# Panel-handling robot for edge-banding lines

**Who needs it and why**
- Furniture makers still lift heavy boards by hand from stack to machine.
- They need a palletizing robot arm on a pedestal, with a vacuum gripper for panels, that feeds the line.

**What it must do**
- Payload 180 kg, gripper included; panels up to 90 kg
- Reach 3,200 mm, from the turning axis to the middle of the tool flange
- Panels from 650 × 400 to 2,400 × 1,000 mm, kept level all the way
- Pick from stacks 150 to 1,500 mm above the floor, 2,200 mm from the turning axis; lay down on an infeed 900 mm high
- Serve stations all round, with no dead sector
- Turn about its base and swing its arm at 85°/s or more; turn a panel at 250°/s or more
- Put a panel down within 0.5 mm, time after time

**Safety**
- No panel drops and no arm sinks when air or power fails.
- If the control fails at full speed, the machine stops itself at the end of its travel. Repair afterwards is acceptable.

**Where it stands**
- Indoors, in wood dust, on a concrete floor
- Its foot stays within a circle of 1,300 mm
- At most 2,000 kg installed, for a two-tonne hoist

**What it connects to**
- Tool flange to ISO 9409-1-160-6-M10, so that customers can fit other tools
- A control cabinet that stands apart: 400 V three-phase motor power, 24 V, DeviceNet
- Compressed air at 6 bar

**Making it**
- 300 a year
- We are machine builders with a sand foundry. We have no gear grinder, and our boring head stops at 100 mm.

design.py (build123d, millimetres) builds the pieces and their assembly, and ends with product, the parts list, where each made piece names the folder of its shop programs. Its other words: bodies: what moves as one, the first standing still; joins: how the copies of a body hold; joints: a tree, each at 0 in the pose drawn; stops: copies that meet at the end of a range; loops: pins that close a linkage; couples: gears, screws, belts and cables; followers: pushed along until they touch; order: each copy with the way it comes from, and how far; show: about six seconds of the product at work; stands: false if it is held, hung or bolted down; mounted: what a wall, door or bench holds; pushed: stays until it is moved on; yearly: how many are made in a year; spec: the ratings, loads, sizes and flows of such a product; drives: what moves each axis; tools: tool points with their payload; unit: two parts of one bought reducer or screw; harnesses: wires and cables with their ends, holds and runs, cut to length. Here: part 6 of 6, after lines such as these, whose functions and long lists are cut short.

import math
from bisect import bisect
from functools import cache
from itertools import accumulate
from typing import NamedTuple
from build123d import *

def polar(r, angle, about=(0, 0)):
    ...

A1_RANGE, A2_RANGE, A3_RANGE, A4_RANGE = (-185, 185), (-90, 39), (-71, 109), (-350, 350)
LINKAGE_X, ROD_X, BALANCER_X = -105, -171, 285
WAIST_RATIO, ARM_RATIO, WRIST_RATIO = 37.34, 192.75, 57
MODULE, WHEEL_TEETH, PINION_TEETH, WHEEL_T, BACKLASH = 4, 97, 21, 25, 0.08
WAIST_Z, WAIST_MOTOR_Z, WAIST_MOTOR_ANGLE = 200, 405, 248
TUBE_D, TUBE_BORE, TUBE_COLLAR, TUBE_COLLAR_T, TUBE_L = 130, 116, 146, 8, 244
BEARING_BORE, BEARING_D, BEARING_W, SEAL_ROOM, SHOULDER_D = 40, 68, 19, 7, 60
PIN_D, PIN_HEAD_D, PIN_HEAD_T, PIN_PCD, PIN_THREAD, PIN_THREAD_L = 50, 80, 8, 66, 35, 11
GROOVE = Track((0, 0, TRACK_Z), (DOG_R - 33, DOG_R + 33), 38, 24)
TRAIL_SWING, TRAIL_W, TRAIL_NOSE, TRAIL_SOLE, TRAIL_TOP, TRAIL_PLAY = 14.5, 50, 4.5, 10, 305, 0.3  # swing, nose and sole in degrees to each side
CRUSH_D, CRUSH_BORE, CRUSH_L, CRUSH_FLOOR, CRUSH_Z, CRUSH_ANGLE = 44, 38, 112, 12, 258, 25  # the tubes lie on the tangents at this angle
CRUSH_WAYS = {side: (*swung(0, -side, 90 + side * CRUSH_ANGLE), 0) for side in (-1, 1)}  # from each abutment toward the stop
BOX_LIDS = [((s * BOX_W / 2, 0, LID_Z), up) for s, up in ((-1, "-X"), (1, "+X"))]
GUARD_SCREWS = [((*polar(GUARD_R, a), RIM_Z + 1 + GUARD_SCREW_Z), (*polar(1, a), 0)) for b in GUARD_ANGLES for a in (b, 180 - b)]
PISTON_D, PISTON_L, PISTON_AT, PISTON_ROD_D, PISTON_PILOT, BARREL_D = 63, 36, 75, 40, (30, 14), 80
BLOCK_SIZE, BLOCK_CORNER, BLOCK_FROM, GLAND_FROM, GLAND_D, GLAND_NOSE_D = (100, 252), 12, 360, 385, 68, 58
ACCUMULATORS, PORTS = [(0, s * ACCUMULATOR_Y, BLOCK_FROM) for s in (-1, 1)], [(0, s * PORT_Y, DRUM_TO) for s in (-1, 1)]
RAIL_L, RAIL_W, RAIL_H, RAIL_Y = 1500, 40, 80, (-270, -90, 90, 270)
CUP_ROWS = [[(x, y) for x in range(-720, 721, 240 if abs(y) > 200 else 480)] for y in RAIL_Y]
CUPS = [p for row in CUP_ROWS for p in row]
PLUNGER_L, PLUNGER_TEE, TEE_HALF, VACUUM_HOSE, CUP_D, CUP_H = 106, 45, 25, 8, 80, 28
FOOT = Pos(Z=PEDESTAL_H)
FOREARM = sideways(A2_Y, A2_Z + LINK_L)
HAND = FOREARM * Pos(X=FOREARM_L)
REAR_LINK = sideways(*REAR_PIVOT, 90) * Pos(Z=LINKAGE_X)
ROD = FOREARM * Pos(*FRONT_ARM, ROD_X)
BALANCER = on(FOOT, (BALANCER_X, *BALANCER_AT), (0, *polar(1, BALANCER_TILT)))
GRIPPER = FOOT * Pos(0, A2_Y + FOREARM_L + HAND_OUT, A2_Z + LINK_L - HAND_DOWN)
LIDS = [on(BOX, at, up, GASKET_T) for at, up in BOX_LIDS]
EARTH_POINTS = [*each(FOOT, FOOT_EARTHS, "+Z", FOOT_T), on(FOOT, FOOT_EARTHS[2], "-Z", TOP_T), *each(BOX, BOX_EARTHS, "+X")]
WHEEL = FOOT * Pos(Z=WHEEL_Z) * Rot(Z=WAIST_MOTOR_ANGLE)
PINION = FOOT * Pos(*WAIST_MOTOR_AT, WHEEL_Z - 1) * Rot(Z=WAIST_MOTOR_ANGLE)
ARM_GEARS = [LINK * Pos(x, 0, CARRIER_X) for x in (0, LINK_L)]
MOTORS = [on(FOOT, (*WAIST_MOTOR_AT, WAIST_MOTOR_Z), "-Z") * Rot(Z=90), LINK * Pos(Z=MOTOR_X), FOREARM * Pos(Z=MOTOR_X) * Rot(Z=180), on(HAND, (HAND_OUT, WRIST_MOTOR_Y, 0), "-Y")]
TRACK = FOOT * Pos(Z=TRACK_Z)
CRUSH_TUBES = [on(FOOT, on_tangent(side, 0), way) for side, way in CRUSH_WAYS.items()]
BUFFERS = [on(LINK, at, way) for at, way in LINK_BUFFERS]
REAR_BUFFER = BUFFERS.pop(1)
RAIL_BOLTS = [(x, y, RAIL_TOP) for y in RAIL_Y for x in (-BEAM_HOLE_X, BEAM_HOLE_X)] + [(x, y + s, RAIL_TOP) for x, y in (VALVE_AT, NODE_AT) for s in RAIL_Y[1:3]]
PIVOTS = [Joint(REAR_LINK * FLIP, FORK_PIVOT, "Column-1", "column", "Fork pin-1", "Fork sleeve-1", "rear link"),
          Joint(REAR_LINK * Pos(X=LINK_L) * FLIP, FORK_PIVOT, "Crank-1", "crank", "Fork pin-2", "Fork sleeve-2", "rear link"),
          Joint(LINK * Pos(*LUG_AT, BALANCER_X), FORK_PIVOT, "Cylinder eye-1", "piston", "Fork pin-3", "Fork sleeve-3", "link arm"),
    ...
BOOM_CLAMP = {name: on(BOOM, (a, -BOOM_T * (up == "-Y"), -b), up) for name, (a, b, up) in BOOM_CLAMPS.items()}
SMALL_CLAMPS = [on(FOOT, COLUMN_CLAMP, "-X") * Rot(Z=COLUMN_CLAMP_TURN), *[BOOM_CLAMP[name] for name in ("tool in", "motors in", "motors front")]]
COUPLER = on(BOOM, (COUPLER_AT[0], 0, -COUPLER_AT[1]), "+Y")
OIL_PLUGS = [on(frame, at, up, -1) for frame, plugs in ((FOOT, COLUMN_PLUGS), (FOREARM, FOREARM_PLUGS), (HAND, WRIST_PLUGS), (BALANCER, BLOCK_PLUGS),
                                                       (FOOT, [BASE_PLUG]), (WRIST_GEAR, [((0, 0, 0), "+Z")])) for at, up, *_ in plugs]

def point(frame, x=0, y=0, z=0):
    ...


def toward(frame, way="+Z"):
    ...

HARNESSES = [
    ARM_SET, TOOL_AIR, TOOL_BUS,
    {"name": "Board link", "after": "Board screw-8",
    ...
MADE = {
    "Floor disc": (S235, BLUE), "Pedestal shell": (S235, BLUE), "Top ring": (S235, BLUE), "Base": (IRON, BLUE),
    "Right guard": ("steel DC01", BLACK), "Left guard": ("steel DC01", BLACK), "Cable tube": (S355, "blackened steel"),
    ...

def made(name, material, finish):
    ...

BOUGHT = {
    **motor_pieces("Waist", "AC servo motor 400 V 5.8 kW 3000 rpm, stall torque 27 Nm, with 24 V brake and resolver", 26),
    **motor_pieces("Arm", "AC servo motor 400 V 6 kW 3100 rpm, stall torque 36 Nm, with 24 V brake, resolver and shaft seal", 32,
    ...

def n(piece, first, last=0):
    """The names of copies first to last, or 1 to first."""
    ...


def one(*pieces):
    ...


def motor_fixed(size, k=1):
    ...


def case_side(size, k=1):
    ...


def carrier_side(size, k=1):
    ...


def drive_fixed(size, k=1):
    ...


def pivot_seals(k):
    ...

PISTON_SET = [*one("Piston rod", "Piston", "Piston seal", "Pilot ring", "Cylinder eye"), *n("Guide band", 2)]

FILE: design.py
BODIES = {
    "base": one("Base"),
    "column": [*one("Column", "Column cover", "Tube seal", "Wheel outer ring", "Stop dog", "Small clamp", "Cable clamp"), "Large clamp-7", *drive_fixed("Waist"), *drive_fixed("Arm"), *n("Waist case screw", 24), *n("Case screw", 24),
               *n("Screw M12x35", 4), *n("Screw M10x25", 9, 12), *n("Cover spacer", 4), *n("Button screw", 7, 10), *n("Resolver screw", 4), *n("Oil plug", 4), *n("Large clamp", 3), *n("Gauge cartridge", 2)],
    "trailing stop": one("Trailing stop"),
    "waist wheel": [*one("Waist input", "Waist wheel", "Wheel inner ring"), *n("Screw M8x40", 8)],
    "rotor 1": one("Waist rotor", "Waist pinion", "Pinion screw"),
    "rotor 2": one("Arm rotor", "Arm input"),
    "link arm": [*one("Link arm", "Rear buffer", "Rear buffer screw"), *carrier_side("Arm"), *carrier_side("Arm", 2), *n("Carrier screw", 19, 54), *n("Buffer", 3), *n("Buffer screw", 3), *n("Large clamp", 4, 6)],
    "forearm": [*one("Forearm", "Crank inner ring", "Crank retainer", "Hose boom", "Hose post", "Tool coupler", "Twin clamp", "Branch piece"), *drive_fixed("Arm", 2), *n("Case screw", 25, 48), *n("Screw M12x35", 5, 8),
                *n("Screw M12x25", 4), *n("Retainer screw", 8), *n("Resolver screw", 5, 8), *n("Grommet", 2), *n("Oil plug", 5, 6), *n("Small clamp", 2, 4), *n("Tool clamp", 3, 4), "Gauge cartridge-3"],
    "rotor 3": ["Arm rotor-2", "Arm input-2"],
    "crank": one("Crank", "Crank outer ring", "Crank clamp ring") + n("Retainer screw", 9, 16),
    "rear link": one("Rear link"),
    "rod": [*one("Rod tube"), *n("Rod eye", 2), *n("Rod spring pin", 2), *n("Rod cap", 2)],
    "wrist": [*one("Wrist", "Hose bracket", "Tall clamp"), *n("Screw M10x25", 13, 14), *drive_fixed("Wrist"), *n("Screw M8x40", 9, 24), *n("Screw M8x25", 4), *n("Oil plug", 7, 8), "Gauge cartridge-4"],
    "rotor 4": one("Wrist rotor", "Wrist input"),
    "gripper": [*one("Tool flange", "Gauge ring", "Ring dowel", "Centring ring", "Flange dowel", "Adapter plate", "Valve block", "Bus node"), *carrier_side("Wrist"), "Oil plug-12",
                *n("Screw M10x25", 8), *n("Screw M10x30", 6), *n("Blanking plug", 4), *n("Gripper beam", 2), *n("Gripper rail", 4), *n("Slot nut", 12 + len(CUPS)), *n("Rail bolt", 12), *n("Beam nut", 8), *n("Screw M8x30", 5, 12), *n("Tool clamp", 2),
                *n("Screw M8x40", 25, 24 + len(CUPS)), *[c for piece in ("Cup holder", "Plunger", "Flow valve", "Feeler valve", "Suction cup") for c in n(piece, len(CUPS))]],
    "cylinder": [*one("Barrel", "Barrel cap", "Cylinder block", "Gland", "Gland ring", "Backup ring", "Buffer seal", "Rod seal", "Rod wiper", "Filling valve", "Pressure gauge",
                      "Drum", "Drum sleeve", "Drum band", "Drum front", "Drum lid"), *n("Accumulator", 2), *n("Oil plug", 9, 10),
                 *[c for piece in ("Drum bolt", "Tie rod", "Drum washer", "Drum nut") for c in n(piece, 4)]],
    "piston": [*PISTON_SET]}
# Screws of reducers and stops are of class 12.9. They, the pinion's screw and the counterbalance's threads are set with locking compound
# Dowels, spring pins and lip seals are sold oversize and drawn at their nominal size; collets hold the blanking plugs, and lips the grommets
JOINS = [["Pedestal shell-1", "Floor disc-1", "weld"], ["Top ring-1", "Pedestal shell-1", "weld"],  # MAG fillet welds
         ["Barrel-1", "Cylinder block-1", "weld"], ["Barrel cap-1", "Barrel-1", "weld"],
         ["Tube seal-1", "Column-1", "press"], ["Stop dog-1", "Column-1", "press"], ["Wheel inner ring-1", "Waist input-1", "press"], ["Crank inner ring-1", "Forearm-1", "press"],
         *[[part, "Adapter plate-1", "press"] for part in one("Centring ring", "Flange dowel")],
         *[[part, "Tool flange-1", "press"] for part in one("Gauge ring", "Ring dowel")],
         ["Carrier dowel-1", "Base-1", "press"], ["Foot dowel-1", "Top ring-1", "press"], ["Foot diamond pin-1", "Top ring-1", "press"],
         ["Crank outer ring-1", "Crank-1", "press"], *[[f"Blanking plug-{k + 1}", f"Plunger-{CUPS.index(row[0]) + 1}", "press"] for k, row in enumerate(CUP_ROWS)],
         *[join for k in (1, 2) for join in ([f"Rod eye-{k}", "Rod tube-1", "glue"], [f"Rod spring pin-{k}", f"Rod eye-{k}", "press"], [f"Rod cap-{k}", f"Rod eye-{k}", "press"],
                                             [f"Stop pad-{k}", f"Crush tube-{k}", "press"], [f"Grommet-{k}", "Forearm-1", "press"])]]
for k, j in enumerate(PIVOTS, 1):
    BODIES[j.eye_body] += n("Bearing cup", 2 * k - 1, 2 * k) + pivot_seals(k)
    BODIES[j.pin_body] += [*n("Bearing cone", 2 * k - 1, 2 * k), j.pin, *[j.sleeve] * bool(j.sleeve), f"Lock nut-{k}", *n("Screw M6x20", 4 * k - 3, 4 * k)]
    JOINS += [[part, j.eye, "press"] for part in n("Bearing cup", 2 * k - 1, 2 * k) + pivot_seals(k)]


def put(names, way="+Z", travel=80, frame=Pos()):
    return {"put": [names] if isinstance(names, str) else names, "from": toward(frame, way), "travel": travel}


def group(name, first, *steps):
    return {"group": name, "steps": [{"put": [first] if isinstance(first, str) else first}, *steps]}


def fit_bearings(k):
    """Both bearings of a pivot and their seals go into the eye."""
    sides = list(zip((2 * k - 1, 2 * k), ("+Z", "-Z")))
    return [*[put([f"Bearing cup-{i}", f"Bearing cone-{i}"], way, 35, PIVOTS[k - 1].frame) for i, way in sides],
            *[put(seal, way, 15, PIVOTS[k - 1].frame) for seal, (_, way) in zip(pivot_seals(k), sides)]]


def fit_pin(k, *approach):
    """The sleeve from one side, the pin and its screws from the other, and last the nut."""
    j = PIVOTS[k - 1]
    sleeve, locknut = [{"put": [copy], "path": [[v * length for v in toward(j.frame, "-Z")], *approach]}
                       for copy, length in ((j.sleeve, j.size.tail - j.size.half + SEAL_ROOM + 1), (f"Lock nut-{k}", 30))]
    return [*[sleeve] * bool(j.sleeve), put(j.pin, "+Z", j.size.head + j.size.tail + 15, j.frame), put(n("Screw M6x20", 4 * k - 3, 4 * k), "+Z", 25, j.frame), locknut]


def reducer_group(name, size, k, way, *steps):
    return group(name, [*case_side(size, k), *carrier_side(size, k), f"{size} input-{k}"], put(f"{size} case ring-{k}", way, 50), *steps)


def motor_group(name, size, k, way, *steps):
    return group(name, [*motor_fixed(size, k), f"{size} rotor-{k}"], put(f"{size} motor ring-{k}", way, 90), *steps)


def rail_group(k, row):
    """A rail with its slot nuts and its row of suction cups."""
    first, last = CUPS.index(row[0]) + 1, CUPS.index(row[-1]) + 1
    return group(f"rail {k}", f"Gripper rail-{k}", put([f"Slot nut-{i}" for i, p in enumerate(RAIL_BOLTS + CUPS, 1) if p[1] == row[0][1]], "+X", RAIL_L),
                 put(n("Cup holder", first, last), "-Z"), put(n("Screw M8x40", 24 + first, 24 + last), "-Z"), put(n("Plunger", first, last), "+Z", PLUNGER_L + 12),
                 put(n("Flow valve", first, last), "-Z"), put(n("Feeler valve", first, last), "-Z"), put(n("Suction cup", first, last), "-Z"), put(f"Blanking plug-{k}", "-X"))


ORDER = [
    {"put": ["Floor disc-1"]}, put("Pedestal shell-1"), put("Top ring-1"), put(n("Anchor", 12)), put(n("Anchor washer", 12)), put(n("Anchor nut", 12)), put(one("Foot dowel", "Foot diamond pin")),
    # Axis 1
    reducer_group("reducer 1", "Waist", 1, "+Z", put("Waist wheel-1"), put(n("Screw M8x40", 8)), put(one("Wheel outer ring", "Wheel inner ring"))),
    group("column", "Column-1", put("Tube seal-1", "-Z", 120), put("Stop dog-1", "-Z"), *fit_bearings(1), put("@reducer 1", "-Z", 120), put(n("Waist case screw", 24), "-Z")),
    group("waist", "Base-1", put("Tunnel clamp-1", "-Z", 12), put("Cable tube-1"), put("Tube ring-1", "+Z", TUBE_L), put(one("Drain ring", "Carrier dowel")), put("Oil plug-11", "+Z", 20, OIL_PLUGS[10]),
          put("Trailing stop-1"), put(one("Inner keeper", "Outer keeper"), "+Z", 100), put(n("Screw M12x35", 9, 20)),
          put("@column", "+Z", 250), put(n("Carrier screw", 18), "-Z", 230)),
    put("@waist"), *[put(n(piece, k, k + 1), way, travel) for k in (1, 3, 5, 7) for piece, way, travel in (("Foot bolt", "+Z", 130), ("Foot washer", "-Z", 45), ("Foot nut", "-Z", 45))],
    # The crush tubes go in from the side, as they do when they are renewed
    *[step for k, (side, tube) in enumerate(zip(CRUSH_WAYS, CRUSH_TUBES), 1) for step in (
        group(f"crush tube {k}", f"Crush tube-{k}", put(f"Stop pad-{k}", "+Z", 20, tube)),
        {"put": [f"@crush tube {k}"], "path": [[0, 0, 12], [*polar(120, 90 + side * CRUSH_ANGLE), 0]]}, put(f"Crush screw-{k}", "-Z", 90, tube))],
    put("Small clamp-1", "-X", 100), put("Cable clamp-1", "+X", 30), put("Large clamp-7", "+Z", 50),
    motor_group("motor 1", "Waist", 1, "-Z", put("Waist pinion-1", "-Z"), put("Pinion screw-1", "+X", 30, PINION)),
    {"put": ["@motor 1"], "path": [[0, 0, 75], [5, -20, 0], [0, 0, 700]]}, put(n("Screw M10x25", 9, 12), "+Z", 40), put(n("Oil plug", 2), "+Z", 20),
    # Axis 2
    reducer_group("reducer 2", "Arm", 1, "-X"), put("@reducer 2", "+X"), put(n("Case screw", 24), "+X"),
    motor_group("motor 2", "Arm", 1, "+X", put(n("Resolver screw", 4), "-X")), put("@motor 2", "-X", 360), put(n("Screw M12x35", 4), "-X", 300),
    *[put(f"Oil plug-{k}", "+Z", 20, OIL_PLUGS[k - 1]) for k in (3, 4)], put("Gauge cartridge-1", "+Z", 60), put("Gauge cartridge-2", "-X", 60),
    group("link arm", "Link arm-1", *[put(f"{piece}-{k}", "+Z", 130, at) for k, at in enumerate(BUFFERS, 1) for piece in ("Buffer", "Buffer screw")], put(n("Large clamp", 4, 6), "+X"),
          *[put(part, "+Z", 130, REAR_BUFFER) for part in one("Rear buffer", "Rear buffer screw")], put("Fork sleeve-3", "-X")),
    put("@link arm", "+X"), put(n("Carrier screw", 19, 36), "+X", 200),
    # Axis 3 and the crank
    reducer_group("reducer 3", "Arm", 2, "-X"), motor_group("motor 3", "Arm", 2, "+X", put(n("Resolver screw", 5, 8), "-X")),
    group("crank", "Crank-1", put(one("Crank outer ring", "Crank inner ring"), "-X"), put("Crank clamp ring-1", "-X"), put(n("Retainer screw", 9, 16), "-X"), *fit_bearings(2)),
    group("forearm", "Forearm-1", *fit_bearings(5), put(n("Grommet", 2), "+X"), put("@reducer 3", "+X"), put(n("Case screw", 25, 48), "+X"),
          put("@crank", "-X"), put("Crank retainer-1", "-X"), put(n("Retainer screw", 8), "-X"), put("@motor 3", "-X", 260), put(n("Screw M12x35", 5, 8), "-X", 300),
          *[put(f"Oil plug-{k}", "+Z", 20, OIL_PLUGS[k - 1]) for k in (5, 6)], put("Gauge cartridge-3", "-X", 60)),
    put("@forearm", "-X"), put(n("Carrier screw", 37, 54), "+X", 200),
    # Axis 4
    reducer_group("reducer 4", "Wrist", 1, "+Z"), motor_group("motor 4", "Wrist", 1, "-Z"),
    group("flange", "Tool flange-1", put("Gauge ring-1"), put("Ring dowel-1", "+X", 30)),  # on the bench press
    group("wrist", "Wrist-1", put("@reducer 4", "-Z"), put(n("Screw M8x40", 9, 24), "-Z"), put("@motor 4"), put(n("Screw M8x25", 4), "+Z", 200),
          *[put(f"Oil plug-{k}", "+Z", 20, OIL_PLUGS[k - 1]) for k in (7, 8)], put("Oil plug-12", "-Z", 20), put("Gauge cartridge-4", "+Z", 60),
          put("Hose bracket-1", "+X"), put(n("Screw M10x25", 13, 14), "+X"), put("Tall clamp-1", "+Z", 20),
          put("@flange", "-Z"), put(n("Screw M10x25", 8), "-Z")),
    put("@wrist", "+Y", 200), *fit_pin(5),
    # The levelling links
    {"put": ["Rear link-1"], "path": [[0, 0, 30], [0, -250, 0]]}, *fit_pin(1), *fit_pin(2),
    group("rod", "Rod tube-1", put("Rod eye-1", "-Y"), put("Rod eye-2", "+Y"), put(n("Rod spring pin", 2), "-X"), *fit_bearings(6), *fit_bearings(7)),
    put("@rod", "-X"), *fit_pin(6), *fit_pin(7), put(n("Rod cap", 2), "-X"),
    # The counterbalance
    group("gland", "Gland-1", *[put(seal, "-Z", 40, BALANCER) for seal in one("Backup ring", "Gland ring", "Rod wiper", "Rod seal", "Buffer seal")]),
    # The eye lies in a vise while a pin spanner on the piston tightens both threads of the rod
    group("piston", "Piston rod-1", put("Cylinder eye-1", "+Z", 40, BALANCER), put("Drum front-1", "-Z", 360, BALANCER), put("@gland", "-Z", 360, BALANCER),
          *[put(part, "-Z", 40, BALANCER) for part in one("Pilot ring", "Piston", "Piston seal")], {"put": n("Guide band", 2), "in_place": "wound"}),
    group("counterbalance", "Cylinder block-1", put("Barrel-1", "-Z", 30, BALANCER), put("Barrel cap-1", "-Z", 30, BALANCER), put("@piston", "+Z", 350, BALANCER),
          {**put(n("Drum bolt", 4), "+Z", 45, BALANCER), "aside": dict.fromkeys(PISTON_SET, [120 * v for v in toward(BALANCER)])},  # with the rod drawn out
          *[put(names, way, travel, BALANCER) for names, way, travel in (
              (n("Accumulator", 2), "-Z", 20), ("Oil plug-9", "-Y", 20), ("Oil plug-10", "+Y", 20), (one("Filling valve", "Pressure gauge"), "+Z", 40))],
          *fit_bearings(3), *fit_bearings(4), *[put(part, "-Z", 480, BALANCER) for part in one("Drum sleeve", "Drum band", "Drum", "Drum lid")],
          *[put(n(piece, 4), "-Z", travel, BALANCER) for piece, travel in (("Tie rod", 620), ("Drum washer", 20), ("Drum nut", 20))]),
    {**put("@counterbalance", "-Z", 150, BALANCER), "aside": {"Fork sleeve-3": [-SEAL_ROOM - 1, 0, 0]}},
    *fit_pin(4, [-29, 0, -100], [0, -200, 0]), *fit_pin(3)[1:-1], {"put": ["Lock nut-3"], "path": [[-PIN_THREAD_L - 1, 0, 0], [0, 0, -200]]},
    # Hose carriers and the gripper
    put(n("Large clamp", 3), "+Z", 20), put(one("Hose boom", "Hose post"), "+X"), put(n("Screw M12x25", 4), "+X"),
    put("Branch piece-1", "+Z", 20, BOOM_CLAMP["trunk"]), put(one("Tool coupler", "Twin clamp"), "+Z", 20, COUPLER), put(n("Tool clamp", 3, 4), "+X", 20),
    *[put(f"Small clamp-{k}", "+Z", 20, SMALL_CLAMPS[k - 1]) for k in (2, 3, 4)],
    *[rail_group(k, row) for k, row in enumerate(CUP_ROWS, 1)],
    group("gripper", "Adapter plate-1", put(one("Centring ring", "Flange dowel"), "-Z"), put(n("Gripper beam", 2), "-Z"), put(n("Screw M8x30", 5, 12)), put(n("Beam nut", 8), "-Z", 20), put(n("Tool clamp", 2)),
          *[put(f"@rail {k}", "-Z") for k in range(1, 5)], put(one("Valve block", "Bus node")), *[put(bolt, "+Z", 30) for bolt in n("Rail bolt", 12)]),
    put("@gripper", "-Z"), put(n("Screw M10x30", 6), "-Z", 40),
    # Connector box and covers. The arm's cable set is in by now: its ends were let down the cable tube, drawn out of the open tunnel and clamped there
    put("Box gasket-1", "-Y", 120), put("Connector box-1", "-Y", 120), put(n("Screw M8x30", 4), "-Y", 230),
    {"put": ["Cable entry-1"], "path": [[0, -10, 0], [0, 0, 20], [0, -200, 0]]}, put(n("Screw M5x30", 4), "-Y", 230),
    group("panel", "Connector panel-1", put(one("Motor socket", "Air bulkhead", "Round socket", "Bus socket"), "-Y"), put(n("Socket screw", 4) + n("Socket nut", 3) + ["Earth stud-1"], "+Y"),
          put("Earth nut-1", "-Y"), put(n("Standoff", 4), "+Y"), put(n("Board screw", 4), "-Y"), put("Resolver board-1", "+Y"), put(n("Board screw", 5, 8), "+Y")),
    put("Panel gasket-1", "-Y"), put("@panel", "-Y"), put(n("Box screw", 8), "-Y"),
    *[put(f"{piece}-{k}", "+Z", 20, at) for k, at in enumerate(EARTH_POINTS, 1) for piece in ("Earth washer", "Earth screw")], put("Earth nut-2", "-Y"),
    *[group(f"lid {k}", f"Box lid-{k}", put(f"Box vent-{k}", "+Z", 20, lid), put(f"Socket nut-{3 + k}", "-Z", 20, lid)) for k, lid in enumerate(LIDS, 1)],
    *[put(names, up) for k, (_, up) in enumerate(BOX_LIDS, 1) for names in (f"Lid gasket-{k}", f"@lid {k}", n("Box screw", 4 * k + 5, 4 * k + 8))],
    put("Right guard-1", "+X", 400), put("Left guard-1", "-X", 400),
    *[put(f"Button screw-{k}", way, 30) for k, (_, way) in enumerate(GUARD_SCREWS, 1)],
    put(n("Cover spacer", 4), "-Y"), put("Column cover-1", "-Y"), put(n("Button screw", 7, 10), "-Y"), put(one("Motor plug", "Round plug"), "-Y"), put(n("Button screw", 11, 12), "-Y", 100)]


def hinge(name, parent, child, frame, limits=None, **more):
    return {"name": name, "type": "hinge", "on": parent, "moves": child, "at": point(frame), "axis": toward(frame), **({"range": list(limits)} if limits else {}), **more}


def slide(*joint):
    return hinge(*joint, type="slide")


product = {
    "name": "Four-axis palletizing robot on a pedestal",
    "yearly": 300,
    "pieces": {**{name: made(name, *MADE[name]) for name in MADE}, **BOUGHT},
    "bodies": BODIES,
    "joins": JOINS,
    "joints": [hinge("A1", "base", "column", FOOT * Pos(Z=WAIST_Z + 70), A1_RANGE),
               hinge("A2", "column", "link arm", ARM_GEARS[0], A2_RANGE),
               # The controller also keeps A2 + A3 between -110 and 19, so the two ends of A3 are reached at different angles of A2
               hinge("A3", "link arm", "forearm", ARM_GEARS[1], A3_RANGE, after={"A2": -70}),
               hinge("wrist pivot", "forearm", "wrist", HAND),
               hinge("A4", "wrist", "gripper", GRIPPER, A4_RANGE),
               hinge("crank pivot", "forearm", "crank", FOREARM * Pos(Z=LINKAGE_X)),
               hinge("rear link pivot", "column", "rear link", REAR_LINK),
               hinge("rod pivot", "crank", "rod", ROD),
               hinge("balancer pivot", "column", "cylinder", PIVOTS[3].frame),
               slide("balancer stroke", "cylinder", "piston", BALANCER * Pos(Z=GLAND_FROM), (0, 225)),
               hinge("trailing stop", "base", "trailing stop", TRACK * Pos(Z=-GROOVE.depth / 2), (-TRAIL_SWING, TRAIL_SWING)),
               hinge("waist wheel", "column", "waist wheel", WHEEL),
               hinge("rotor 1", "column", "rotor 1", PINION),
               hinge("rotor 2", "column", "rotor 2", MOTORS[1]),
               hinge("rotor 3", "forearm", "rotor 3", MOTORS[2]),
               hinge("rotor 4", "wrist", "rotor 4", MOTORS[3])],
    "loops": [{"between": [j.eye_body, j.pin_body], "at": point(j.frame), "axis": toward(j.frame)} for j in (PIVOTS[1], PIVOTS[2], PIVOTS[6])],
    "followers": [{"joint": "trailing stop", "between": ["Trailing stop-1", "Stop dog-1"], "pushed": True}],
    "stops": [{"joint": "trailing stop", "at": s * TRAIL_SWING, "between": ["Trailing stop-1", f"Stop pad-{k}"]} for k, s in ((1, -1), (2, 1))],
    "couples": [{"follows": "waist wheel", "drive": "A1", "ratio": WAIST_RATIO, "between": ["Waist input-1", "Waist carrier-1"], "unit": True},
                {"follows": "rotor 1", "drive": "waist wheel", "ratio": -WHEEL_TEETH / PINION_TEETH, "between": ["Waist pinion-1", "Waist wheel-1"]},
                {"follows": "rotor 2", "drive": "A2", "ratio": ARM_RATIO, "between": ["Arm input-1", "Arm carrier-1"], "unit": True},
                {"follows": "rotor 3", "drive": "A3", "ratio": -ARM_RATIO, "between": ["Arm input-2", "Arm carrier-2"], "unit": True},
                {"follows": "rotor 4", "drive": "A4", "ratio": -WRIST_RATIO, "between": ["Wrist input-1", "Wrist carrier-1"], "unit": True}],
    # The counterbalance carries up to 5500 N m more on A2
    "drives": [{"joint": "A1", "by": ["Waist stator-1", "Waist rotor-1"], "rated": 3500, "peak": 9000, "speed": 104, "brake": True},
               {"joint": "A2", "by": ["Arm stator-1", "Arm rotor-1"], "rated": 4900, "peak": 12250, "speed": 96, "brake": True},
               {"joint": "A3", "by": ["Arm stator-2", "Arm rotor-2"], "rated": 4900, "peak": 12250, "speed": 96, "brake": True},
               {"joint": "A4", "by": ["Wrist stator-1", "Wrist rotor-1"], "rated": 412, "peak": 1029, "speed": 300, "brake": True}],
    "tools": [{"on": "Tool flange-1", "at": point(GRIPPER), "payload_kg": 180}],  # the gripper is part of these 180 kg
    "harnesses": HARNESSES,
    "order": ORDER,
    "show": [{"move": {"A2": -48, "A3": -14}, "seconds": 1.2}, {"move": {"A2": -8, "A3": -8}, "seconds": 1}, {"move": {"A1": 100, "A4": -10}, "seconds": 1.2},
             {"move": {"A1": 130, "A2": -66, "A3": 18, "A4": -130}, "seconds": 1.2}, {"move": {"A2": -5, "A3": 0}, "seconds": 1}, {"move": {"A1": 0, "A2": 0, "A4": 0}, "seconds": 1.4}],
    "stands": False,
    "mounted": ["Floor disc-1", *n("Anchor", 12)],
    "spec": {"grams": 1700000,
             "volts": 400, "mates": [["Tool flange-1", "PCD 160"]],
             "flows": [{"of": "oil", "bar": 180, "in": point(BALANCER, x=(PISTON_D + PISTON_ROD_D) / 4, z=BLOCK_FROM), "out": point(BALANCER, y=y, z=z - 60), "bore": 6}
                       for _, y, z in ACCUMULATORS]}}
